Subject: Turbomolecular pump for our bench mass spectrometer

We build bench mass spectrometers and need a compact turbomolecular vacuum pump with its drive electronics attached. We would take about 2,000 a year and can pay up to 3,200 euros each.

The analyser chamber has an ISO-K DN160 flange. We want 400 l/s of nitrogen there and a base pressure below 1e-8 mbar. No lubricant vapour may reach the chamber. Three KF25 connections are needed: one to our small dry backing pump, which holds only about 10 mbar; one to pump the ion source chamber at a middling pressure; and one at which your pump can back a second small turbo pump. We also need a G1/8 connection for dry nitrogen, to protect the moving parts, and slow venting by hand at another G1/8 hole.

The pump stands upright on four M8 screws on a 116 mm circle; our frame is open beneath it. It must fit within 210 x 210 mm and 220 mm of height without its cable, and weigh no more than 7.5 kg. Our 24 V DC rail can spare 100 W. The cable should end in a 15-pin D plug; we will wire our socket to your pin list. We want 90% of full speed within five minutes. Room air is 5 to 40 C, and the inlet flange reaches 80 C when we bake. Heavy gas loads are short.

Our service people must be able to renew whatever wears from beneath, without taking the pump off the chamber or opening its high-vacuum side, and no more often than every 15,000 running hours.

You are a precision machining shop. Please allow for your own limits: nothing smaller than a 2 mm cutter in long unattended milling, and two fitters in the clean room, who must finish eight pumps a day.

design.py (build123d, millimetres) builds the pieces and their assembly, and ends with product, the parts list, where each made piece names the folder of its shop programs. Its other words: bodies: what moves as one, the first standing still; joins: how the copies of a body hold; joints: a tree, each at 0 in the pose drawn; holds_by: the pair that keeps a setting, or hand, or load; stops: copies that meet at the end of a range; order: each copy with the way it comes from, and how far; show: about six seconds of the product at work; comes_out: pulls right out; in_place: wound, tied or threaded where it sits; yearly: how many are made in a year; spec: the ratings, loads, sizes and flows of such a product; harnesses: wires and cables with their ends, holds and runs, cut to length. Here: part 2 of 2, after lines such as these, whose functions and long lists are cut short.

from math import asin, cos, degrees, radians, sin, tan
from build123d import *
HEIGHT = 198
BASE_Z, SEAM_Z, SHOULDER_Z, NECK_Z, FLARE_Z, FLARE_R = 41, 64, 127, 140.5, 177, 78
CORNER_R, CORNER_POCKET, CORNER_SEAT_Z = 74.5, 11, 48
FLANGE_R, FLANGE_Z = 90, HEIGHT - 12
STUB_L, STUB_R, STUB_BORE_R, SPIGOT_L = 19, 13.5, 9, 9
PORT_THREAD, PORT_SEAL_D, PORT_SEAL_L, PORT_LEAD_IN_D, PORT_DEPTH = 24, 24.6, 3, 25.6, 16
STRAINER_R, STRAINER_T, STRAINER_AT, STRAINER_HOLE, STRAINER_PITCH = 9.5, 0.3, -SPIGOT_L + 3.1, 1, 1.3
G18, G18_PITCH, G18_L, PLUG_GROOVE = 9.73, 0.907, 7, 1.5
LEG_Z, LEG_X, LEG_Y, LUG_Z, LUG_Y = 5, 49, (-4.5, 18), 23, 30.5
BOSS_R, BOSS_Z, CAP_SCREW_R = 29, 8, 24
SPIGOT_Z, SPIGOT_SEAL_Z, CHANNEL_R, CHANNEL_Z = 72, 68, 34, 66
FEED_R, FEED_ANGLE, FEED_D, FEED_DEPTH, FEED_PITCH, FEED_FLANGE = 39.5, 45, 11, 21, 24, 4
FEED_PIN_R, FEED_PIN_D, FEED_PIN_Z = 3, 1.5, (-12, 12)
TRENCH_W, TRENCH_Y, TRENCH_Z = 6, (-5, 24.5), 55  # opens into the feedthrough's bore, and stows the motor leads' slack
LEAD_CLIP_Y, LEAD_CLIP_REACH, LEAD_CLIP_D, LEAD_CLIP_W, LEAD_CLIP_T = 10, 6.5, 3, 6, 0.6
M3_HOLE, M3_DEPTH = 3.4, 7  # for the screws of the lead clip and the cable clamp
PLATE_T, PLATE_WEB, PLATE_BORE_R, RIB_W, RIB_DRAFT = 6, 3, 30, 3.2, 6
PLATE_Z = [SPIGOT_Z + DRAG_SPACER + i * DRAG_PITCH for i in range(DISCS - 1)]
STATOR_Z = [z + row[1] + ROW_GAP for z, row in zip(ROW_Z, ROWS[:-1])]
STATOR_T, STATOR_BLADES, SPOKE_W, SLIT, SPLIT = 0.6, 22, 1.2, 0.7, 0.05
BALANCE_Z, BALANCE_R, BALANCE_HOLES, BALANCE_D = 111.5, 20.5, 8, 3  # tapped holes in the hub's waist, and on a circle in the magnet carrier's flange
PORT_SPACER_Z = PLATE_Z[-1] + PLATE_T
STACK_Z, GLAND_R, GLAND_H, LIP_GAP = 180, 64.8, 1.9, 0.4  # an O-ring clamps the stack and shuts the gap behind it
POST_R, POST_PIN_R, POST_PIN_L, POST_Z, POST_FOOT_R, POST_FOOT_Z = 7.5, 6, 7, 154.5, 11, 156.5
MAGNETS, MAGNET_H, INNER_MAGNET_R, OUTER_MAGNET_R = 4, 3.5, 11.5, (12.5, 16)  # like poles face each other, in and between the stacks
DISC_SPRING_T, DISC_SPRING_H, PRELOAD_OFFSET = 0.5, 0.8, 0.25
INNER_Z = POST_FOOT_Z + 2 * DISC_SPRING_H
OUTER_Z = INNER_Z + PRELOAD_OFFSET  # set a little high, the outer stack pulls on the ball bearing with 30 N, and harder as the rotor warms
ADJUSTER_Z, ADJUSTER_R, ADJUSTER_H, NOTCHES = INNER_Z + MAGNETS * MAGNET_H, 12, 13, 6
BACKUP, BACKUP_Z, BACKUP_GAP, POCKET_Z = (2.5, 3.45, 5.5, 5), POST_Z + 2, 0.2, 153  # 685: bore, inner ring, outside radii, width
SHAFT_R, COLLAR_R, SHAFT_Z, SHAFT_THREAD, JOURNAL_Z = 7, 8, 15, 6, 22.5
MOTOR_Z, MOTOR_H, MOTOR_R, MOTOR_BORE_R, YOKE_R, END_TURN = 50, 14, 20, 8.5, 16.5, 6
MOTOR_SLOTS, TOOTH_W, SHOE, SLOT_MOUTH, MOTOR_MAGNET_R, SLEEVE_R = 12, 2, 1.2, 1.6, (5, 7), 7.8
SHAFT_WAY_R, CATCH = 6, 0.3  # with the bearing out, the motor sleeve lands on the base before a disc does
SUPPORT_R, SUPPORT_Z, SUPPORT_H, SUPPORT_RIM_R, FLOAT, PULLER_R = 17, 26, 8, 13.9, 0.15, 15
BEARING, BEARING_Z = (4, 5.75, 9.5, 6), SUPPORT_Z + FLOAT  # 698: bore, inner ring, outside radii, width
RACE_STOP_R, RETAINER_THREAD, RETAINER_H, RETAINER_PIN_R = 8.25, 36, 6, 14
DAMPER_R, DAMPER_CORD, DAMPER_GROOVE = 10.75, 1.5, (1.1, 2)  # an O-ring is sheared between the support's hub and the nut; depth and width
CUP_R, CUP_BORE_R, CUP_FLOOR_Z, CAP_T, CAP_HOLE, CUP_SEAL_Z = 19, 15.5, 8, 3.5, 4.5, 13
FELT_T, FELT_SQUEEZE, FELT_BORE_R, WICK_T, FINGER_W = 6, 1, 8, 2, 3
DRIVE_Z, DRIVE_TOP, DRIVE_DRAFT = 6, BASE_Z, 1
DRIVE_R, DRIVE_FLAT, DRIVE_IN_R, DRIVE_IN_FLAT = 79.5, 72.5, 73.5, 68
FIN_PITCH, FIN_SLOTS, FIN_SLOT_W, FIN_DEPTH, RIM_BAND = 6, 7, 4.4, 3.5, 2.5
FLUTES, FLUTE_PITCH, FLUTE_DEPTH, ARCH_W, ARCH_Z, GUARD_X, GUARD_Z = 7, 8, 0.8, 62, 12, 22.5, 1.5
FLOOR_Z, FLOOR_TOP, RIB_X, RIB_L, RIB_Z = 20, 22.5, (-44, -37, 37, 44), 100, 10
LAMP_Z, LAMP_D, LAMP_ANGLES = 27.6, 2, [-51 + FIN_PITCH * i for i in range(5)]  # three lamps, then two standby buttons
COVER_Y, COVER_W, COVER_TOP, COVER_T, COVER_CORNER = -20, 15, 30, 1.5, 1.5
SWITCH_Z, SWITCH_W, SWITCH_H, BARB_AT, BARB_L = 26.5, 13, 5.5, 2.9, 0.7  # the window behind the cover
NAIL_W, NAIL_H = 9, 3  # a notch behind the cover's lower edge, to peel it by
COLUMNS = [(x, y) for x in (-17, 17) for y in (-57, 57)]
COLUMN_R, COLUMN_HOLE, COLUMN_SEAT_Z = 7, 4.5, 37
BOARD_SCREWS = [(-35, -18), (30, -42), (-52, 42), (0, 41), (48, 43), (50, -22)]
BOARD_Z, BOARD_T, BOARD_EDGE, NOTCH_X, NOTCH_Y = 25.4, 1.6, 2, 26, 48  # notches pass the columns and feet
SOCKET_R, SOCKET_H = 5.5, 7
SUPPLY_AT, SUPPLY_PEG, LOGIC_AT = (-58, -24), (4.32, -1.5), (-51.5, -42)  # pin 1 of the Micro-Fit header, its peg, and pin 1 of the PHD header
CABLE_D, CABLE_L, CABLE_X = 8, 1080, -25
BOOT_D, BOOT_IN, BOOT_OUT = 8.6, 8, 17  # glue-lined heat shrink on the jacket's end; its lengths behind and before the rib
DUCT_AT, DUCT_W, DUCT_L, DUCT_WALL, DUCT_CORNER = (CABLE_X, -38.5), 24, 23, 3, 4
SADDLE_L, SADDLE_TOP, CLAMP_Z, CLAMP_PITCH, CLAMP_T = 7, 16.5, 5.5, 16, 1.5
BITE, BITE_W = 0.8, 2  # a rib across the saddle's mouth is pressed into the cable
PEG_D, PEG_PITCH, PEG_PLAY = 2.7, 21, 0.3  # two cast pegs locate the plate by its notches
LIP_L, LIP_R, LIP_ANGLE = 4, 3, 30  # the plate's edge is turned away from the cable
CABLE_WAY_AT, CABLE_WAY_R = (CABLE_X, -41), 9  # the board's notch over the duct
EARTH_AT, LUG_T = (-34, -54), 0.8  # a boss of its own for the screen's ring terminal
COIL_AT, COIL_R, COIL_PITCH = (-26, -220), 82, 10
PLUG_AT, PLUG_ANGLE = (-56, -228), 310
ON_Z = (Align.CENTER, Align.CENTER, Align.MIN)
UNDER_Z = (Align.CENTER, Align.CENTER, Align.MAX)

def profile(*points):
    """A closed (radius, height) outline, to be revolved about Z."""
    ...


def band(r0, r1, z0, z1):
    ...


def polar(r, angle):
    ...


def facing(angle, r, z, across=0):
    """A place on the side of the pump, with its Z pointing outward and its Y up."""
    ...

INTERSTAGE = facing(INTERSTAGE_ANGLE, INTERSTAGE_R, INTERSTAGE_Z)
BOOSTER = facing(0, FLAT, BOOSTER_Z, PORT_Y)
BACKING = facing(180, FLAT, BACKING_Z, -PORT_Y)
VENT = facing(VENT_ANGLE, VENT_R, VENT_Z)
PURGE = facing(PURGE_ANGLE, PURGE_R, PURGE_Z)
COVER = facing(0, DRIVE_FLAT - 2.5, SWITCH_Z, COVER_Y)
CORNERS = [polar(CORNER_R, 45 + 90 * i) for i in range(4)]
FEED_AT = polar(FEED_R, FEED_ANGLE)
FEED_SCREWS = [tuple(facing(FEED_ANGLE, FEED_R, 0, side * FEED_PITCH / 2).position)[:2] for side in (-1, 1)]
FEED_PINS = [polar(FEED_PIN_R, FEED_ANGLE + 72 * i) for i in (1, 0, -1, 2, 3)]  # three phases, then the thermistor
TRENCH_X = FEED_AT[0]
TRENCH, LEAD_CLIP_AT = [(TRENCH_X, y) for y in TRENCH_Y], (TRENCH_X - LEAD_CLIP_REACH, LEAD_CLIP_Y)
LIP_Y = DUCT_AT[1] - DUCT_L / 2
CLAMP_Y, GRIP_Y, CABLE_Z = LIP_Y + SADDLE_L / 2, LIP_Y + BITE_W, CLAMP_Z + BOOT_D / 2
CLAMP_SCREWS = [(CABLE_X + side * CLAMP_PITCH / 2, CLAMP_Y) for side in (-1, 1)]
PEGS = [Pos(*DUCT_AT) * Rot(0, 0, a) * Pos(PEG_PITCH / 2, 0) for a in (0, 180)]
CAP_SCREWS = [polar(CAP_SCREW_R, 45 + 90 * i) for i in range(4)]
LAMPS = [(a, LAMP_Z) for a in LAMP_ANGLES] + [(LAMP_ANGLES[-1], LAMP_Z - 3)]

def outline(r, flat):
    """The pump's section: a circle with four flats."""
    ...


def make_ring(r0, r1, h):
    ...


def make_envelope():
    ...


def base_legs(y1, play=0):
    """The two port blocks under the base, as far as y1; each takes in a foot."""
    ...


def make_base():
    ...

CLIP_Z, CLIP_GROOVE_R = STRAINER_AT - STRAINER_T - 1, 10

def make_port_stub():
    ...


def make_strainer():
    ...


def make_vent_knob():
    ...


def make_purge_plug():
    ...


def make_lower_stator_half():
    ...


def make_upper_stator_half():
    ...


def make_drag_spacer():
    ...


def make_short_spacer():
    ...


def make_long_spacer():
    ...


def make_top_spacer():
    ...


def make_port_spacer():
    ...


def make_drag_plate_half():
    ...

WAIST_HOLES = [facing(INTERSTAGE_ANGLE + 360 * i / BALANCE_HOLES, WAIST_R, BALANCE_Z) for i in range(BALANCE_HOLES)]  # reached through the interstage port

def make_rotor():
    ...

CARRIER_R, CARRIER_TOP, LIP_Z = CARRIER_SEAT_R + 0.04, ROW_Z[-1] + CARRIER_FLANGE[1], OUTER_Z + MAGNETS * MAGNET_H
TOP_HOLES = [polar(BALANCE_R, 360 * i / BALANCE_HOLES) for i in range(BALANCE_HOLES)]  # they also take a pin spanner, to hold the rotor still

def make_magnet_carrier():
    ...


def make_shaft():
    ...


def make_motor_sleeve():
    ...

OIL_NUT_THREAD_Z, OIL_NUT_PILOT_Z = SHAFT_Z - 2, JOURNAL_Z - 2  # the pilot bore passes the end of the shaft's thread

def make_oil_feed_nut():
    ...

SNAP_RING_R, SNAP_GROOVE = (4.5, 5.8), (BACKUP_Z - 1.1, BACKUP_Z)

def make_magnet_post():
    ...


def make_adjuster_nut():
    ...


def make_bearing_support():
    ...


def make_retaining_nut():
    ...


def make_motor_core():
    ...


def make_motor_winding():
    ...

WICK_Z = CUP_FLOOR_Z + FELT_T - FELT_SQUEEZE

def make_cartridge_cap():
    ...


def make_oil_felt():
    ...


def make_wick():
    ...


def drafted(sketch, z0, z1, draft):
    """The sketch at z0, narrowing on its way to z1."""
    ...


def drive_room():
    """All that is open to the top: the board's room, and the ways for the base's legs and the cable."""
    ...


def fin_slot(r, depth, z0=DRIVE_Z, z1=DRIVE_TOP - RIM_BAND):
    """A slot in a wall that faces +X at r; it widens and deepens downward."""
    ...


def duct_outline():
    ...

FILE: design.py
def drive_casting():
    slot, flute, notch = fin_slot(DRIVE_R, FIN_DEPTH), fin_slot(DRIVE_FLAT, FLUTE_DEPTH), fin_slot(DRIVE_FLAT, 6, ARCH_Z - 1, ARCH_Z + 2.5)
    with BuildSketch() as arch:
        with Locations((0, -DRIVE_FLAT)):
            Rectangle(ARCH_W, 20)
    with BuildSketch() as ribs:
        with Locations([(x, 0) for x in RIB_X]):
            SlotOverall(RIB_L, 2.8, rotation=90)
    with BuildSketch() as guard:
        with Locations((GUARD_X, -DRIVE_FLAT + 7)):
            RectangleRounded(4.5, 9, 1.4)
    with BuildPart() as casting:
        add(drafted(outline(DRIVE_R, DRIVE_FLAT), DRIVE_TOP, DRIVE_Z, DRIVE_DRAFT))
        add(drafted(outline(DRIVE_IN_R - 0.3, DRIVE_IN_FLAT), DRIVE_Z, FLOOR_Z, 3), mode=Mode.SUBTRACT)
        add(drafted(arch.sketch, DRIVE_Z, ARCH_Z, 10), mode=Mode.SUBTRACT)
        with Locations([Rot(0, 0, 45 + 90 * corner + FIN_PITCH * (i - FIN_SLOTS // 2)) for corner in range(4) for i in range(FIN_SLOTS)]):
            add(slot, mode=Mode.SUBTRACT)
        flutes = [FLUTE_PITCH * (i - FLUTES // 2) for i in range(FLUTES)]
        with Locations([Rot(0, 0, a) * Pos(0, y) for a in (90, -90) for y in flutes]):
            add(flute, mode=Mode.SUBTRACT)
        with Locations([Rot(0, 0, -90) * Pos(0, y) for y in flutes]):
            add(notch, mode=Mode.SUBTRACT)
        add(drafted(ribs.sketch, FLOOR_Z, RIB_Z, 3))
        add(drafted(guard.sketch, FLOOR_Z, GUARD_Z, 2))
        add(drafted(duct_outline(), CLAMP_Z, FLOOR_Z, -2))
        with Locations((0, 0, CLAMP_Z)), Locations(PEGS):
            Cone(PEG_D / 2 - 0.5, PEG_D / 2, 2 * CLAMP_T, align=UNDER_Z)
        with BuildSketch(Plane.XZ.offset(-CLAMP_Y)) as groove:  # the cable's saddle
            with Locations((CABLE_X, CLAMP_Z)):
                Trapezoid(BOOT_D + 0.6, BOOT_D, 87, align=(Align.CENTER, Align.MIN))
            fillet(groove.vertices().group_by(Axis.Y)[-1], BOOT_D / 2)
        extrude(amount=SADDLE_L / 2 + 1, both=True, mode=Mode.SUBTRACT)
        with BuildSketch(Plane.YZ.offset(CABLE_X)):
            with Locations((GRIP_Y, CLAMP_Z + BOOT_D - BITE)):
                Circle(BITE_W / 2, align=(Align.MAX, Align.MIN))
        extrude(amount=BOOT_D / 2, both=True)
        add(drive_room(), mode=Mode.SUBTRACT)
        with Locations([(*at, DRIVE_Z) for at in COLUMNS]):
            Cone(5.2, 4, COLUMN_SEAT_Z - DRIVE_Z, align=ON_Z, mode=Mode.SUBTRACT)
    return casting.part


def make_drive_housing():
    with BuildPart() as housing:
        add(drive_casting())
        for places, d in ((COLUMNS, COLUMN_HOLE), ([*BOARD_SCREWS, EARTH_AT], 3)):
            with Locations([(*at, FLOOR_Z) for at in places]):
                Cylinder(d / 2, DRIVE_TOP - FLOOR_Z, align=ON_Z, mode=Mode.SUBTRACT)
        with Locations([(*at, CLAMP_Z) for at in CLAMP_SCREWS]):
            Cylinder(1.5, M3_DEPTH, align=ON_Z, mode=Mode.SUBTRACT)
        with Locations([facing(a, DRIVE_R, z) for a, z in LAMPS]):
            Hole(LAMP_D / 2, 9)
        with BuildSketch(COVER):
            with Locations((0, COVER_TOP - SWITCH_Z)):
                RectangleRounded(COVER_W, COVER_TOP, COVER_CORNER, align=(Align.CENTER, Align.MAX))
        extrude(amount=4, mode=Mode.SUBTRACT)
        with BuildSketch(COVER):
            RectangleRounded(SWITCH_W, SWITCH_H, COVER_CORNER)
            with Locations((0, DRIVE_Z - SWITCH_Z)):
                RectangleRounded(NAIL_W, 2 * NAIL_H, COVER_CORNER)
        extrude(amount=-5, mode=Mode.SUBTRACT)
    return housing.part


def make_cable_clamp():
    hinge = Axis((0, LIP_Y, -LIP_R), (1, 0, 0))
    with BuildSketch(Plane.XZ.offset(-LIP_Y)) as root:
        with Locations((CABLE_X, CLAMP_T / 2)):
            Rectangle(CABLE_D, CLAMP_T)
    with BuildPart() as clamp:
        extrude(duct_outline(), CLAMP_T)
        revolve(root.sketch, hinge, LIP_ANGLE)
        extrude(root.sketch.rotate(hinge, LIP_ANGLE), LIP_L)
        with Locations(CLAMP_SCREWS):
            Hole(M3_HOLE / 2)
        with BuildSketch():
            with Locations(PEGS), Locations((DUCT_WALL / 2, 0)):
                SlotCenterToCenter(DUCT_WALL, PEG_D + PEG_PLAY)
        extrude(amount=CLAMP_T, mode=Mode.SUBTRACT)
    return clamp.part


def make_switch_cover():
    with BuildPart() as cover:
        with BuildSketch():
            with Locations((0, (COVER_TOP + DRIVE_Z) / 2 - SWITCH_Z)):
                RectangleRounded(COVER_W - 0.4, COVER_TOP - DRIVE_Z - 0.4, COVER_CORNER)
        extrude(amount=COVER_T, taper=2)
        with BuildSketch(Plane.XY.reverse()):
            RectangleRounded(SWITCH_W + 0.4, SWITCH_H + 0.4, COVER_CORNER + 0.2)  # grips in the window
        extrude(amount=BARB_AT, taper=1)
        with BuildSketch(Plane.XY.offset(-BARB_AT).reverse()):
            RectangleRounded(SWITCH_W + 1.2, SWITCH_H + 0.3, COVER_CORNER + 0.2)  # its ends catch behind the wall
        extrude(amount=BARB_L, taper=40)
        with BuildSketch(Plane.XY.offset(-BARB_AT - BARB_L)):
            RectangleRounded(SWITCH_W - 2, SWITCH_H - 2, 0.8)
        extrude(amount=BARB_AT + BARB_L, taper=2, mode=Mode.SUBTRACT)
    return cover.part


def make_drive_board():
    shape, notches = outline(DRIVE_IN_R - BOARD_EDGE, DRIVE_IN_FLAT - BOARD_EDGE), base_legs(LUG_Y, BOARD_EDGE)
    with BuildPart() as board:
        with BuildSketch() as sketch:
            add(shape)
            add(notches, mode=Mode.SUBTRACT)
            Circle(BOSS_R + BOARD_EDGE, mode=Mode.SUBTRACT)
            with Locations([(0, side * (NOTCH_Y + 15)) for side in (-1, 1)]):
                RectangleRounded(2 * NOTCH_X, 30, 4, mode=Mode.SUBTRACT)
            with Locations((0, -NOTCH_Y)):  # leaves the earth screw free
                Rectangle(DRIVE_IN_R, 30, align=Align.MAX, mode=Mode.SUBTRACT)
            with Locations(CABLE_WAY_AT):
                Circle(CABLE_WAY_R, mode=Mode.SUBTRACT)
            fillet(sketch.vertices().filter_by(lambda v: v.X < -1 and abs(v.Y + NOTCH_Y) < 0.1), 1)
            with Locations(BOARD_SCREWS):
                Circle(1.6, mode=Mode.SUBTRACT)
            with Locations(SUPPLY_AT), Locations(SUPPLY_PEG):
                Circle(1.5, mode=Mode.SUBTRACT)
            with Locations(FEED_AT), Locations(FEED_PINS):
                Circle(FEED_PIN_D / 2, mode=Mode.SUBTRACT)
        extrude(amount=BOARD_T)
    return board.part


# ---- Bought parts
def make_screw(d, length, head_d, head_h, key):
    with BuildPart() as screw:
        Cylinder(head_d / 2, head_h, align=ON_Z)
        chamfer(screw.edges().sort_by(Axis.Z)[-1], head_h / 10)
        Cylinder(d / 2, length, align=UNDER_Z)
        with BuildSketch(Plane.XY.offset(head_h)):
            RegularPolygon(key / 2, 6, major_radius=False)
        extrude(amount=-0.55 * head_h, mode=Mode.SUBTRACT)
    return screw.part


def make_disc_spring():
    """At its fitted height, rising from its rim to its bore."""
    rise = DISC_SPRING_H - DISC_SPRING_T
    with BuildPart() as spring:
        revolve(profile((POST_FOOT_R, 0), (POST_FOOT_R, DISC_SPRING_T), (POST_R + 0.1, DISC_SPRING_H), (POST_R + 0.1, rise)))
    return spring.part


def make_o_ring(bore, cord):
    with BuildPart() as ring:
        Torus((bore + cord) / 2, cord / 2)
    return ring.part


def make_circlip():
    """DIN 472 19 x 1, sprung into its groove."""
    with BuildPart() as clip:
        with BuildSketch():
            Circle(CLIP_GROOVE_R)
            with Locations((0, -0.45)):
                Circle(8.25, mode=Mode.SUBTRACT)
            with Locations([(x, -6.5) for x in (-4.3, 4.3)]):
                Circle(2.1)
                Circle(1, mode=Mode.SUBTRACT)
            Rectangle(5, 20, align=(Align.CENTER, Align.MAX), mode=Mode.SUBTRACT)
        extrude(amount=1)
    return clip.part


def make_snap_ring():
    with BuildPart() as ring:
        revolve(band(*SNAP_RING_R, 0, 1), revolution_arc=320)
    return ring.part


def make_set_screw(d, length, key):
    with BuildPart() as screw:
        Cylinder(d / 2, length, align=UNDER_Z)
        chamfer(screw.edges().sort_by(Axis.Z)[0], 0.12 * d)
        with BuildSketch():
            RegularPolygon(key / 2, 6, major_radius=False)
        extrude(amount=-0.4 * length, mode=Mode.SUBTRACT)
    return screw.part


THERMISTOR, THERMISTOR_AT = (2, 4, 2), Rot(0, 0, FEED_ANGLE + 40) * Pos(MOTOR_R - 1.3, 0, MOTOR_Z + MOTOR_H)


def make_thermistor():
    with BuildPart() as bead:
        Box(*THERMISTOR, align=ON_Z)
    return bead.part


def make_motor_socket():
    """Five spring contacts behind lead-in cones, on solder tails."""
    with BuildPart() as socket:
        Cylinder(SOCKET_R, SOCKET_H, align=ON_Z)
        with Locations(FEED_PINS):
            Cylinder(FEED_PIN_D / 2 - 0.1, BOARD_T + 1, align=UNDER_Z)
        with Locations([(*at, SOCKET_H) for at in FEED_PINS]):
            CounterSinkHole(FEED_PIN_D / 2, FEED_PIN_D, SOCKET_H - 1, 60)
    return socket.part


def make_feedthrough():
    """Five glass-sealed pins in a two-screw flange, with an O-ring's groove in its face."""
    with BuildPart() as body:
        with BuildSketch():
            SlotOverall(FEED_PITCH + 10, 19, rotation=FEED_ANGLE + 90)
            with PolarLocations(FEED_PITCH / 2, 2, FEED_ANGLE + 90):
                Circle(2.25, mode=Mode.SUBTRACT)
        extrude(amount=-FEED_FLANGE)
        revolve(band(6.1, 8.2, -1.15, 0), mode=Mode.SUBTRACT)
        Cylinder(FEED_D / 2 - 0.1, 8, align=ON_Z)
        with Locations([(*at, FEED_PIN_Z[0]) for at in FEED_PINS]):
            Cylinder(FEED_PIN_D / 2, FEED_PIN_Z[1] - FEED_PIN_Z[0], align=ON_Z)
    return body.part


LEAD_CLIP_R = LEAD_CLIP_D / 2 + LEAD_CLIP_T


def make_lead_clip():
    """A P-clip, drawn shut; its screw stands at the origin, and the leads run along Y."""
    with BuildPart() as clip:
        with BuildSketch():
            Circle(LEAD_CLIP_W / 2)
            Rectangle(LEAD_CLIP_REACH, LEAD_CLIP_W, align=(Align.MIN, Align.CENTER))
            Circle(M3_HOLE / 2, mode=Mode.SUBTRACT)
        extrude(amount=2 * LEAD_CLIP_T)
        with Locations(Pos(LEAD_CLIP_REACH, 0, LEAD_CLIP_R) * Rot(90, 0, 0)):
            Cylinder(LEAD_CLIP_R, LEAD_CLIP_W)
            Hole(LEAD_CLIP_D / 2)
    return clip.part


PLUG_T = 15


def make_d_plug():
    """DA-15 plug in its hood, with 4-40 jack screws, lying flat; the cable enters at the origin's end."""
    with BuildPart() as plug:
        with BuildSketch() as hood:
            Polygon((0, -8), (8, -8), (22, -20), (38, -20), (38, 20), (22, 20), (8, 8), (0, 8), align=None)
            fillet(hood.vertices(), 2)
        extrude(amount=PLUG_T)
        for width, height, depth, mode in ((26.9, 9.2, 6, Mode.ADD), (26.05, 8.36, 6, Mode.SUBTRACT)):
            with BuildSketch(Plane((38, 0, PLUG_T / 2), x_dir=(0, 1, 0), z_dir=(1, 0, 0))) as shell:
                Trapezoid(width, height, 80)
                fillet(shell.vertices(), height / 4)
            extrude(amount=depth, mode=mode)
        with Locations([facing(0, 38, PLUG_T / 2 + z, 2.74 * (i - (n - 1) / 2)) for z, n in ((-1.42, 8), (1.42, 7)) for i in range(n)]):
            Cylinder(0.5, 5, align=ON_Z)
        with Locations([facing(0, 18, PLUG_T / 2, side * 33.3 / 2) for side in (-1, 1)]):
            Cylinder(1.4, 24, align=ON_Z)
            Cylinder(2.5, 10, align=UNDER_Z)
    return plug.part


if __name__ == "__main__":
    def up(z, turn=0):
        return Pos(0, 0, z) * Rot(0, 0, turn)

    def from_below(at, z):
        return Pos(*at, z) * Rot(180, 0, 0)

    stub, port_ring, plug_ring = make_port_stub(), make_o_ring(21, 2), make_o_ring(10, 2)
    lower_stator, upper_stator, drag_plate = make_lower_stator_half(), make_upper_stator_half(), make_drag_plate_half()
    short_spacer, long_spacer, balance_screw = make_short_spacer(), make_long_spacer(), make_set_screw(BALANCE_D, 3, 1.5)
    inner_magnet = make_ring(POST_R, INNER_MAGNET_R, MAGNET_H)
    outer_magnet = make_ring(*OUTER_MAGNET_R, MAGNET_H)
    felt, disc_spring = make_oil_felt(), make_disc_spring()
    m5, m4, m4_short, m3 = make_screw(5, 25, 8.5, 5, 4), make_screw(4, 12, 7, 4, 3), make_screw(4, 10, 7, 4, 3), make_screw(3, 6, 5.5, 3, 2.5)
    assembly = Compound(children=[
        Location() * make_base(),  # Base-1
        Location() * make_envelope(),  # Envelope-1
        up(SPIGOT_SEAL_Z) * make_o_ring(131, 3),  # Envelope O-ring-1
        *[from_below(at, CORNER_SEAT_Z) * m5 for at in CORNERS],  # Envelope screw
        *[port * stub for port in (BACKING, BOOSTER, INTERSTAGE)],  # Port stub
        *[port * up(-PORT_SEAL_L / 2) * port_ring for port in (BACKING, BOOSTER, INTERSTAGE)],  # Port O-ring
        INTERSTAGE * up(STRAINER_AT - STRAINER_T) * make_strainer(),  # Strainer-1
        INTERSTAGE * up(CLIP_Z) * make_circlip(),  # Strainer circlip-1
        VENT * make_vent_knob(),  # Vent knob-1
        PURGE * make_purge_plug(),  # Purge plug-1
        *[port * up(PLUG_GROOVE / 2) * plug_ring for port in (VENT, PURGE)],  # Plug O-ring
        up(PLATE_Z[0] + PLATE_T) * make_drag_spacer(),  # Drag spacer-1
        *[up(z + PLATE_T / 2, 90 * i + half) * drag_plate for i, z in enumerate(PLATE_Z) for half in (0, 180)],  # Drag plate half
        up(PORT_SPACER_Z) * make_port_spacer(),  # Port spacer-1
        *[up(z, 90 * i + half) * lower_stator for i, z in enumerate(STATOR_Z[:3]) for half in (0, 180)],  # Lower stator half
        *[up(z, 90 * (i + 1) + half) * upper_stator for i, z in enumerate(STATOR_Z[3:]) for half in (0, 180)],  # Upper stator half
        *[up(z + STATOR_T) * short_spacer for z in STATOR_Z[:3]],  # Short spacer
        *[up(z + STATOR_T) * long_spacer for z in STATOR_Z[3:-1]],  # Long spacer
        up(STATOR_Z[-1] + STATOR_T) * make_top_spacer(),  # Top spacer-1
        up(STACK_Z - GLAND_H / 2) * make_o_ring(130, 2.5),  # Stack O-ring-1
        Location() * make_magnet_post(),  # Magnet post-1
        up(BACKUP_Z) * make_ring(BACKUP[0], BACKUP[2], BACKUP[3]),  # Backup bearing-1
        up(SNAP_GROOVE[0]) * make_snap_ring(),  # Backup snap ring-1
        *[place * disc_spring for place in (up(POST_FOOT_Z), from_below((0, 0), INNER_Z))],  # Magnet spring
        *[up(INNER_Z + i * MAGNET_H) * inner_magnet for i in range(MAGNETS)],  # Inner magnet
        up(ADJUSTER_Z, 40) * make_adjuster_nut(),  # Adjuster nut-1
        Location() * make_rotor(),  # Rotor-1
        Location() * make_shaft(),  # Shaft-1
        *[up(OUTER_Z + i * MAGNET_H) * outer_magnet for i in range(MAGNETS)],  # Outer magnet
        Location() * make_magnet_carrier(),  # Magnet carrier-1
        *[place * balance_screw for place in (Pos(*TOP_HOLES[0], CARRIER_TOP), WAIST_HOLES[0] * up(-1))],  # Balance screw
        up(MOTOR_Z) * make_ring(*MOTOR_MAGNET_R, MOTOR_H),  # Motor magnet-1
        up(BASE_Z + CATCH) * make_motor_sleeve(),  # Motor sleeve-1
        up(MOTOR_Z) * make_motor_core(),  # Motor core-1
        up(MOTOR_Z) * make_motor_winding(),  # Motor winding-1
        THERMISTOR_AT * make_thermistor(),  # Motor thermistor-1
        Pos(*FEED_AT, BASE_Z) * make_feedthrough(),  # Feedthrough-1
        Pos(*FEED_AT, BASE_Z - 0.575) * make_o_ring(12.5, 1.5),  # Feedthrough O-ring-1
        *[from_below(at, BASE_Z - FEED_FLANGE) * m4_short for at in FEED_SCREWS],  # Feedthrough screw
        Pos(*LEAD_CLIP_AT, CHANNEL_Z) * make_lead_clip(),  # Lead clip-1
        Pos(*LEAD_CLIP_AT, CHANNEL_Z + 2 * LEAD_CLIP_T) * m3,  # Lead clip screw-1
        up(BEARING_Z) * make_ring(BEARING[0], BEARING[1], BEARING[3]),  # Bearing inner ring-1
        up(BEARING_Z) * make_ring(BEARING[1] + 0.05, BEARING[2], BEARING[3]),  # Bearing outer ring-1
        up(SUPPORT_Z) * make_bearing_support(),  # Bearing support-1
        up(SUPPORT_Z + (FLOAT - DAMPER_GROOVE[0]) / 2) * make_o_ring(2 * DAMPER_R - DAMPER_CORD, DAMPER_CORD),  # Damper ring-1
        up(SUPPORT_Z - RETAINER_H) * make_retaining_nut(),  # Retaining nut-1
        Location() * make_oil_feed_nut(),  # Oil feed nut-1
        Location() * make_cartridge_cap(),  # Cartridge cap-1
        up(CUP_SEAL_Z) * make_o_ring(34.5, 2),  # Cartridge O-ring-1
        *[up(z) * felt for z in (WICK_Z - FELT_T, WICK_Z + WICK_T)],  # Oil felt
        up(WICK_Z) * make_wick(),  # Wick-1
        *[from_below(at, BOSS_Z - CAP_T) * m4_short for at in CAP_SCREWS],  # Cartridge screw
        Location() * make_drive_housing(),  # Drive housing-1
        up(BOARD_Z) * make_drive_board(),  # Drive board-1
        Pos(*FEED_AT, BOARD_Z + BOARD_T) * make_motor_socket(),  # Motor socket-1
        *[Pos(*at, BOARD_Z + BOARD_T) * m3 for at in BOARD_SCREWS],  # Board screw
        *[from_below(at, COLUMN_SEAT_Z) * m4 for at in COLUMNS],  # Drive screw
        COVER * make_switch_cover(),  # Switch cover-1
        up(CLAMP_Z - CLAMP_T) * make_cable_clamp(),  # Cable clamp-1
        *[from_below(at, CLAMP_Z - CLAMP_T) * m3 for at in CLAMP_SCREWS],  # Clamp screw
        Pos(*EARTH_AT, BOARD_Z + LUG_T) * m3,  # Earth screw-1
        Pos(*PLUG_AT) * Rot(0, 0, PLUG_ANGLE) * make_d_plug(),  # D plug-1
    ])


def made(name, material, finish, **more):
    return {name: {"folder": name.lower().replace(" ", "_"), "material": material, "finish": finish, **more}}


def bought(name, what, material=None, finish=None, **more):
    return {name: {"bought": what, **({"material": material, "finish": finish} if material else {}), **more}}


def thread(male, d, pitch, start, end, place=Location()):
    ends = [list((place * Pos(0, 0, z)).position) for z in (start, end)]
    return {"male": male, "d": d, "pitch": pitch, "from": ends[0], "to": ends[1]}


def spot(place, z=0):
    return [round(v, 3) for v in (place * Pos(0, 0, z)).position]


def outward(place):
    return [round(v, 6) for v in Plane(place).z_dir]


def copies(name, *numbers):
    return [f"{name}-{n}" for n in numbers]


def put(copy, way, travel):
    return {"put": copy if isinstance(copy, list) else [copy], "from": way, "travel": travel}


def stretched(ring):
    return {"put": [ring], "in_place": "opened"}  # the O-ring stays closed, and is stretched over into its groove


def layer(name, n, turn, spacer):
    """Two halves go in from the sides, then the spacer above them comes down over the rotor."""
    return [*(put(f"{name}-{2 * n + 1 + i}", [*polar(1, turn + 90 + 180 * i), 0], 75) for i in (0, 1)), put(spacer, UP, 110)]


UP, DOWN = [0, 0, 1], [0, 0, -1]
ALUMINIUM, STAINLESS, SEAL = ("aluminium 6061-T6", "aluminium"), ("stainless steel 304", "stainless steel"), ("rubber FKM", "black rubber")
STRONG, TITANIUM = ("aluminium 7075-T6", "aluminium"), ("titanium grade 5", "titanium")
SHEET, BLACK = ("aluminium 5052-H32", "aluminium"), ("PPS-GF40", "black plastic")
MAGNET, BALLS = ("magnet SmCo", "grey steel"), ("stainless steel 440C", "steel")
BEARING_NAME = "hybrid ball bearing 698, 8 x 19 x 6, silicon nitride balls, oiled, 90000 rpm"

# Motor leads, in the backing vacuum
LEAD_Z, LOOP_Z, PIN_TOP = CHANNEL_Z + LEAD_CLIP_R, TRENCH_Z + 2.5, BASE_Z + FEED_PIN_Z[1]
WINDING_EXIT = facing(FEED_ANGLE + 10, YOKE_R + 1, LEAD_Z - 0.5)
THERMISTOR_EXIT = THERMISTOR_AT * facing(-90, THERMISTOR[1] / 2, THERMISTOR[2] / 2)
LOOP = [[TRENCH_X, y, z] for y, z in ((2, LEAD_Z), (-3, 66.5), (-4.5, 63), (-3, 59), (2, LOOP_Z), (12, 58), (22, 59.5), (26.5, 58))]

MOTOR_LEADS = {
    "name": "Motor leads", "after": "@motor",
    "ends": {"winding": {"on": "Motor winding-1", "by": "lead", "at": spot(WINDING_EXIT), "out": outward(WINDING_EXIT)},
             "thermistor": {"on": "Motor thermistor-1", "by": "lead", "at": spot(THERMISTOR_EXIT), "out": outward(THERMISTOR_EXIT)},
             "feed": {"on": "Feedthrough-1", "by": "solder", "at": [*FEED_AT, PIN_TOP], "out": UP,
                      "pins": {str(n + 1): [FEED_AT[0] + x, FEED_AT[1] + y, PIN_TOP] for n, (x, y) in enumerate(FEED_PINS)}}},
    "holds": {"fork": {"at": [17, 19.5, LEAD_Z], "along": [1, 0.3, 0]},
              "clip": {"by": "Lead clip-1", "at": [TRENCH_X, LEAD_CLIP_Y, LEAD_Z], "along": [0, -1, 0], "after": "Lead clip-1"}},
    "runs": [["winding", 9, "fork"], ["thermistor", 15, "fork"], ["fork", 16, "clip"],
             {"via": ["clip", 55, *LOOP, "feed"], "dressed": True}],
    "wires": [*([net, f"winding.{n}", f"feed.{n}", f"AWG20 PTFE {colour}", 6.5] for n, net, colour in ((1, "U", "red"), (2, "V", "yellow"), (3, "W", "blue"))),
              ["MOTOR_HEAT", "thermistor.1", "feed.4", "AWG28 PTFE white", 0.001], ["GND", "thermistor.2", "feed.5", "AWG28 PTFE white", 0.001]],
}

# Drive cable. Its cores: net, pin of the D plug, end in the drive, colour and size, amps. Two cores a pole share 3.3 A
CORES = [("VIN", 1, "supply.1", "red 0.34 mm2", 1.7), ("VIN", 9, "supply.3", "red 0.34 mm2", 1.7),
         ("GND", 2, "supply.2", "black 0.34 mm2", 1.7), ("GND", 10, "supply.4", "black 0.34 mm2", 1.7),
         ("START", 3, "logic.1", "white-black 0.14 mm2", 0.001), ("STANDBY", 4, "logic.3", "yellow 0.14 mm2", 0.001),
         ("NORMAL", 5, "logic.5", "grey 0.14 mm2", 0.02), ("FAIL", 6, "logic.7", "pink 0.14 mm2", 0.02),
         ("ANALOGUE", 7, "logic.9", "white 0.14 mm2", 0.005), ("GND", 15, "logic.10", "brown 0.14 mm2", 0.05),
         ("LINE_IN", 11, "logic.2", "blue 0.14 mm2", 0.005), ("LINE_OUT", 12, "logic.4", "violet 0.14 mm2", 0.005),
         ("BUS_A", 13, "logic.6", "orange 0.14 mm2", 0.06), ("BUS_B", 14, "logic.8", "white-orange 0.14 mm2", 0.06),
         ("SCREEN", 8, "earth.1", "green 0.34 mm2", 0)]
COIL = [spot(Pos(*COIL_AT) * facing(150 + a, COIL_R - COIL_PITCH * a / 360, CABLE_D / 2)) for a in range(0, 680, 15)]
DRIVE_CABLE = {
    "name": "Drive cable", "after": "D plug-1",
    "ends": {"plug": {"on": "D plug-1", "drawn": "D plug-1", "by": "D-sub 15", "at": [*PLUG_AT, PLUG_T / 2], "out": [*polar(-1, PLUG_ANGLE), 0]},
             "jacket": {"by": "strip", "at": [CABLE_X, GRIP_Y + BOOT_IN, CABLE_Z], "along": [0, 1, 0]},
             "supply": {"board": "Drive board-1", "ref": "J1"}, "logic": {"board": "Drive board-1", "ref": "J5"},
             "earth": {"on": "Earth screw-1", "by": "ring M3", "at": [*EARTH_AT, BOARD_Z], "out": [*polar(1, 35), 0]}},
    "holds": {"clamp": {"by": "Cable clamp-1", "at": [CABLE_X, GRIP_Y, CABLE_Z], "along": [0, 1, 0], "after": "Cable clamp-1"},
              "boot": {"at": [CABLE_X - 0.6, GRIP_Y - BOOT_OUT + 0.1, 8.2], "along": [0.1, 1, 0.1]}},
    "runs": [{"via": ["jacket", BOOT_IN, "clamp", BOOT_OUT, "boot"], "cover": "shrink"},
             ["boot", CABLE_L, [-37, -100, CABLE_D / 2], *COIL, "plug"],
             ["jacket", 46, [-28, -35, 16], [-28, -38, 27], [-32, -32, 34], "supply"],
             ["jacket", 42, [-23, -36, 15], [-23, -42, 24], [-30, -43, 31], "logic"],
             ["jacket", 37, [-21, -36, 13], [-18, -41, 23], "earth"]],
    "cables": [{"kind": "15x0.14 screened cable", "d": CABLE_D, "from": "jacket", "to": "plug",
                "cores": [[net, str(pin), str(pin), wire, amps] for net, pin, end, wire, amps in CORES]}],
    "wires": [[net, f"jacket.{pin}", end, wire, amps] for net, pin, end, wire, amps in CORES],
}

product = {
    "name": "Compound turbomolecular pump, 400 l/s",
    "yearly": 2000,
    "pieces": {
        **made("Base", *ALUMINIUM, threads=[thread(False, PORT_THREAD, 1, -PORT_SEAL_L, -SPIGOT_L - 2, port) for port in (BACKING, BOOSTER)]
               + [thread(False, G18, G18_PITCH, 0, -G18_L - 1, PURGE)]),
        **made("Envelope", *ALUMINIUM, threads=[thread(False, PORT_THREAD, 1, -PORT_SEAL_L, -11, INTERSTAGE), thread(False, G18, G18_PITCH, 0, -11, VENT)]),
        **made("Port stub", *STAINLESS, threads=[thread(True, PORT_THREAD, 1, -SPIGOT_L, -PORT_SEAL_L)]),
        **made("Strainer", *STAINLESS),
        **made("Vent knob", *BLACK, threads=[thread(True, G18, G18_PITCH, -G18_L, 0)]),
        **made("Purge plug", *BLACK, threads=[thread(True, G18, G18_PITCH, -G18_L, 0)]),
        **made("Drag spacer", *ALUMINIUM), **made("Port spacer", *ALUMINIUM), **made("Short spacer", *ALUMINIUM), **made("Long spacer", *ALUMINIUM),
        **made("Top spacer", *ALUMINIUM),
        **made("Drag plate half", "aluminium A380", "aluminium"),
        **made("Lower stator half", *SHEET), **made("Upper stator half", *SHEET),
        **made("Magnet post", *STRONG, threads=[thread(True, 2 * POST_R, 1, FLANGE_Z, ADJUSTER_Z - 0.5)]),
        **made("Adjuster nut", STRONG[0], "nickel", threads=[thread(False, 2 * POST_R, 1, 0, ADJUSTER_H)]),
        **made("Rotor", *STRONG), **made("Magnet carrier", *TITANIUM),
        **made("Shaft", "stainless steel 420", "steel", threads=[thread(True, SHAFT_THREAD, 1, SHAFT_Z, JOURNAL_Z - 1.5)]),
        **made("Motor sleeve", *TITANIUM),
        **made("Motor core", "electrical steel NO20", "dark grey steel"),
        **made("Motor winding", "copper winding", "copper"),
        **made("Bearing support", *STRONG),
        **made("Retaining nut", *STAINLESS, threads=[thread(True, RETAINER_THREAD, 1, 0, RETAINER_H)]),
        **made("Oil feed nut", *STAINLESS, threads=[thread(False, SHAFT_THREAD, 1, OIL_NUT_PILOT_Z, OIL_NUT_THREAD_Z)]),
        **made("Cartridge cap", *ALUMINIUM), **made("Oil felt", "felt", "white felt"), **made("Wick", "felt", "white felt"),
        **made("Drive housing", "aluminium A380", "cast aluminium"),
        **made("Drive board", "FR4", "green"),  # without firmware
        **made("Cable clamp", *STAINLESS),
        **made("Switch cover", "TPE", "#2c3238 plastic"),
        **bought("Envelope O-ring", "ORING 131x3", *SEAL), **bought("Port O-ring", "ORING 21x2", *SEAL), **bought("Plug O-ring", "ORING 10x2", *SEAL),
        **bought("Cartridge O-ring", "ORING 34.5x2", *SEAL), **bought("Feedthrough O-ring", "ORING 12.5x1.5", *SEAL),
        **bought("Stack O-ring", "ORING 130x2.5", *SEAL), **bought("Damper ring", "ORING 20x1.5", *SEAL),  # the damper is of 60 Shore
        **bought("Envelope screw", "ISO4762 M5x25", *STAINLESS), **bought("Drive screw", "ISO4762 M4x12", *STAINLESS),
        **bought("Cartridge screw", "ISO4762 M4x10", *STAINLESS), **bought("Feedthrough screw", "ISO4762 M4x10", *STAINLESS),
        **bought("Board screw", "ISO4762 M3x6", *STAINLESS), **bought("Balance screw", "ISO4026 M3x3", *STAINLESS),
        **bought("Clamp screw", "ISO4762 M3x6", *STAINLESS), **bought("Earth screw", "ISO4762 M3x6", *STAINLESS),
        **bought("Lead clip screw", "ISO4762 M3x6 vented", *STAINLESS),
        **bought("Strainer circlip", "bore circlip DIN 472 19 x 1, groove 20 x 1.1", "stainless spring steel 301", "stainless steel", grams=0.8, flexible=True),
        **bought("Backup snap ring", "bore snap ring SB 11, 1.3 x 1, groove 11.6 x 1.1", "stainless spring steel 301", "stainless steel", grams=0.3, flexible=True),
        **bought("Magnet spring", "disc spring 22 x 15.2 x 0.5, free height 1.1, 200 N", "stainless spring steel 301", "steel", grams=0.8, flexible=True),
        **bought("Inner magnet", "ring magnet 23 x 15 x 3.5, bore H7, magnetised along, samarium cobalt", *MAGNET, grams=7),
        **bought("Outer magnet", "ring magnet 32 x 25 x 3.5, ground outside to +-0.005, magnetised along, samarium cobalt", *MAGNET, grams=9),
        **bought("Motor magnet", "ring magnet 14 x 10 x 14, bore H7, ground outside to +-0.004, magnetised across, samarium cobalt", *MAGNET, grams=9),
        **bought("Backup bearing", "dry hybrid ball bearing 685, 5 x 11 x 5", *BALLS, grams=2),
        **bought("Bearing inner ring", BEARING_NAME, *BALLS, grams=2), **bought("Bearing outer ring", BEARING_NAME, *BALLS, grams=5),
        **bought("Feedthrough", "hermetic electrical feedthrough with two-screw flange, 5 pins of 1.5, 10 A", *STAINLESS, grams=20),
        **bought("Motor socket", "blind-mate board socket, 5 floating contacts for pins of 1.5, 10 A", "PBT-GF30", "black plastic", grams=2),
        **bought("Motor thermistor", "NTC thermistor 10k, in a ceramic bead 4 x 2 x 2", "ceramic Al2O3", "white ceramic", grams=0.1),
        **bought("Lead clip", "P-clip for a bundle of 3, 6 wide, M3, stainless, PTFE lined", *STAINLESS, grams=0.7),
        **bought("D plug", "D-sub plug, 15 pins, 5 A, with metal hood and jack screws", "zinc", "chrome", grams=45),
    },
    "bodies": {
        "case": ["Base-1"],
        "rotor": ["Rotor-1", "Shaft-1", "Magnet carrier-1", *copies("Outer magnet", 1, 2, 3, 4), *copies("Balance screw", 1, 2),
                  "Motor magnet-1", "Motor sleeve-1", "Bearing inner ring-1", "Oil feed nut-1"],
        "knob": ["Vent knob-1", "Plug O-ring-1"],
    },
    "joins": [
        # The winding is held by its varnish
        ["Rotor-1", "Shaft-1", "press"], ["Magnet carrier-1", "Rotor-1", "press"], *([magnet, "Magnet carrier-1", "press"] for magnet in copies("Outer magnet", 1, 2, 3, 4)),
        ["Motor magnet-1", "Shaft-1", "glue"], ["Motor sleeve-1", "Motor magnet-1", "press"],
        ["Motor core-1", "Base-1", "glue"], ["Motor winding-1", "Motor core-1", "glue"], ["Motor thermistor-1", "Motor core-1", "glue"],
        ["Bearing outer ring-1", "Bearing support-1", "press"], ["Magnet post-1", "Envelope-1", "press"], ["Motor socket-1", "Drive board-1", "solder"],
        ["Switch cover-1", "Drive housing-1", "snap"],
    ],
    "joints": [
        {"name": "spin", "type": "hinge", "on": "case", "moves": "rotor", "at": [0, 0, BEARING_Z + BEARING[3] / 2], "axis": DOWN},
        {"name": "vent", "type": "screw", "on": "case", "moves": "knob", "at": spot(VENT), "axis": outward(VENT), "pitch": G18_PITCH,
         "range": [0, 2880], "comes_out": True, "holds_by": ["Plug O-ring-1", "Envelope-1"]},  # once the ring is free, only the thread's friction holds
    ],
    "stops": [{"joint": "vent", "at": 0, "between": ["Vent knob-1", "Envelope-1"]}],
    "harnesses": [MOTOR_LEADS, DRIVE_CABLE],
    "order": [
        # The magnets are pressed cold into carrier and sleeve. The rotor is warmed once, to 120 C at most, and takes shaft and carrier from liquid nitrogen
        {"group": "carrier", "steps": [{"put": ["Magnet carrier-1"]}, *(put(magnet, DOWN, 20) for magnet in copies("Outer magnet", 4, 3, 2, 1))]},
        {"group": "sleeve", "steps": [{"put": ["Motor sleeve-1"]}, put("Motor magnet-1", UP, 20)]},
        {"group": "rotor", "steps": [{"put": ["Shaft-1"]}, put("Rotor-1", UP, 100), put("@carrier", UP, 30), put("@sleeve", DOWN, 55)]},
        {"group": "motor", "steps": [{"put": ["Motor core-1"]}, {"put": ["Motor winding-1"], "in_place": "wound"}, put("Motor thermistor-1", UP, 15)]},
        {"group": "bearing", "steps": [{"put": ["Bearing support-1"]}, put(["Bearing outer ring-1", "Bearing inner ring-1"], DOWN, 10)]},
        {"group": "retainer", "steps": [{"put": ["Retaining nut-1"]}, put("Damper ring-1", UP, 10)]},
        {"group": "feedthrough", "steps": [{"put": ["Feedthrough-1"]}, put("Feedthrough O-ring-1", UP, 15)]},
        {"group": "post", "steps": [
            {"put": ["Magnet post-1"]}, put("Backup bearing-1", DOWN, 10), put("Backup snap ring-1", DOWN, 10),
            *(put(ring, UP, 40) for ring in copies("Magnet spring", 1, 2) + copies("Inner magnet", 1, 2, 3, 4)), put("Adjuster nut-1", UP, 25)]},
        {"group": "envelope", "steps": [{"put": ["Envelope-1"]}, put("@post", DOWN, 135)]},
        {"group": "cartridge", "steps": [
            {"put": ["Cartridge cap-1"]}, stretched("Cartridge O-ring-1"), put("Oil felt-1", UP, 15), put("Wick-1", UP, 15), put("Oil felt-2", UP, 15)]},
        *({"group": f"stub {n}", "steps": [{"put": [f"Port stub-{n}"]}, stretched(f"Port O-ring-{n}")]} for n in (1, 2)),
        {"group": "stub 3", "steps": [{"put": ["Port stub-3"]}, stretched("Port O-ring-3"),
                                      *(put(copy, [-v for v in outward(INTERSTAGE)], 10) for copy in ("Strainer-1", "Strainer circlip-1"))]},
        {"group": "knob", "steps": [{"put": ["Vent knob-1"]}, put("Plug O-ring-1", [-v for v in outward(VENT)], 12)]},
        {"group": "plug", "steps": [{"put": ["Purge plug-1"]}, put("Plug O-ring-2", [-v for v in outward(PURGE)], 12)]},
        {"group": "board", "steps": [{"put": ["Drive board-1"]}, put("Motor socket-1", UP, 10)]},
        {"group": "drive", "steps": [
            {"put": ["Drive housing-1"]}, put("@board", UP, 20), put(copies("Board screw", 1, 2, 3, 4, 5, 6), UP, 25),
            put("Switch cover-1", outward(COVER), 10), put("D plug-1", UP, 20),
            put("Cable clamp-1", DOWN, 15), put(copies("Clamp screw", 1, 2), DOWN, 15), put("Earth screw-1", UP, 25)]},
        {"put": ["Base-1"]}, put("@motor", UP, 30), put("@feedthrough", DOWN, 55), put(copies("Feedthrough screw", 1, 2), DOWN, 50),
        put("Lead clip-1", UP, 15), put("Lead clip screw-1", UP, 20),
        put("@rotor", UP, 60), put("@bearing", DOWN, 40), put("@retainer", DOWN, 30), put("Oil feed nut-1", DOWN, 30),
        stretched("Envelope O-ring-1"), *layer("Drag plate half", 0, 0, "Drag spacer-1"), *layer("Drag plate half", 1, 90, "Port spacer-1"),
        *(step for n in range(3) for step in layer("Lower stator half", n, 90 * n, f"Short spacer-{n + 1}")),
        *(step for n, spacer in enumerate(("Long spacer-1", "Long spacer-2", "Top spacer-1")) for step in layer("Upper stator half", n, 90 * n + 90, spacer)),
        put("Stack O-ring-1", UP, 10), put("@envelope", UP, 120), put(copies("Envelope screw", 1, 2, 3, 4), DOWN, 40),
        put("@cartridge", DOWN, 25), put(copies("Cartridge screw", 1, 2, 3, 4), DOWN, 20),
        # The whole rotor is balanced on its own bearings, slowly and then at speed, to 0.15 g mm in each plane.
        # The screws' number, length and holes vary; each is run in until it locks, on the hub's top or in the end of its thread
        put("Balance screw-1", UP, 20), put("Balance screw-2", outward(WAIST_HOLES[0]), 70),
        *(put(f"@{name}", outward(port), 15) for name, port in (("stub 1", BACKING), ("stub 2", BOOSTER), ("stub 3", INTERSTAGE), ("knob", VENT), ("plug", PURGE))),
        put("@drive", DOWN, 45), put(copies("Drive screw", 1, 2, 3, 4), DOWN, 50),
    ],
    "show": [{"light": True, "seconds": 0.5}, {"move": {"spin": 1440}, "seconds": 4, "steady": True},
             {"move": {"vent": 720}, "seconds": 1}, {"move": {"vent": 0}, "seconds": 1}],
    "spec": {
        "size": [None, None, HEIGHT], "grams": 6500, "rpm": 60000, "volts": 24, "watts": 80, "mbar": 1e-9, "bake_c": 100, "range_c": [5, 40],
        "vacuum": ["Envelope-1", "Base-1", *copies("Port stub", 1, 2, 3), "Cartridge cap-1"],
        "mates": [["Envelope-1", "ISO-K160 flange", [0, 0, HEIGHT], UP],
                  *([f"Port stub-{n + 1}", "KF25 flange", spot(port, STUB_L), outward(port)] for n, port in enumerate((BACKING, BOOSTER, INTERSTAGE))),
                  ["Envelope-1", "G1/8", spot(VENT), outward(VENT)], ["Base-1", "G1/8", spot(PURGE), outward(PURGE)], ["Base-1", "PCD 116"]],
        "flows": [{"of": "nitrogen", "bar": 0, "in": [0, 40, FLANGE_Z], "out": spot(BACKING, STUB_L - 5)}],
    },
}
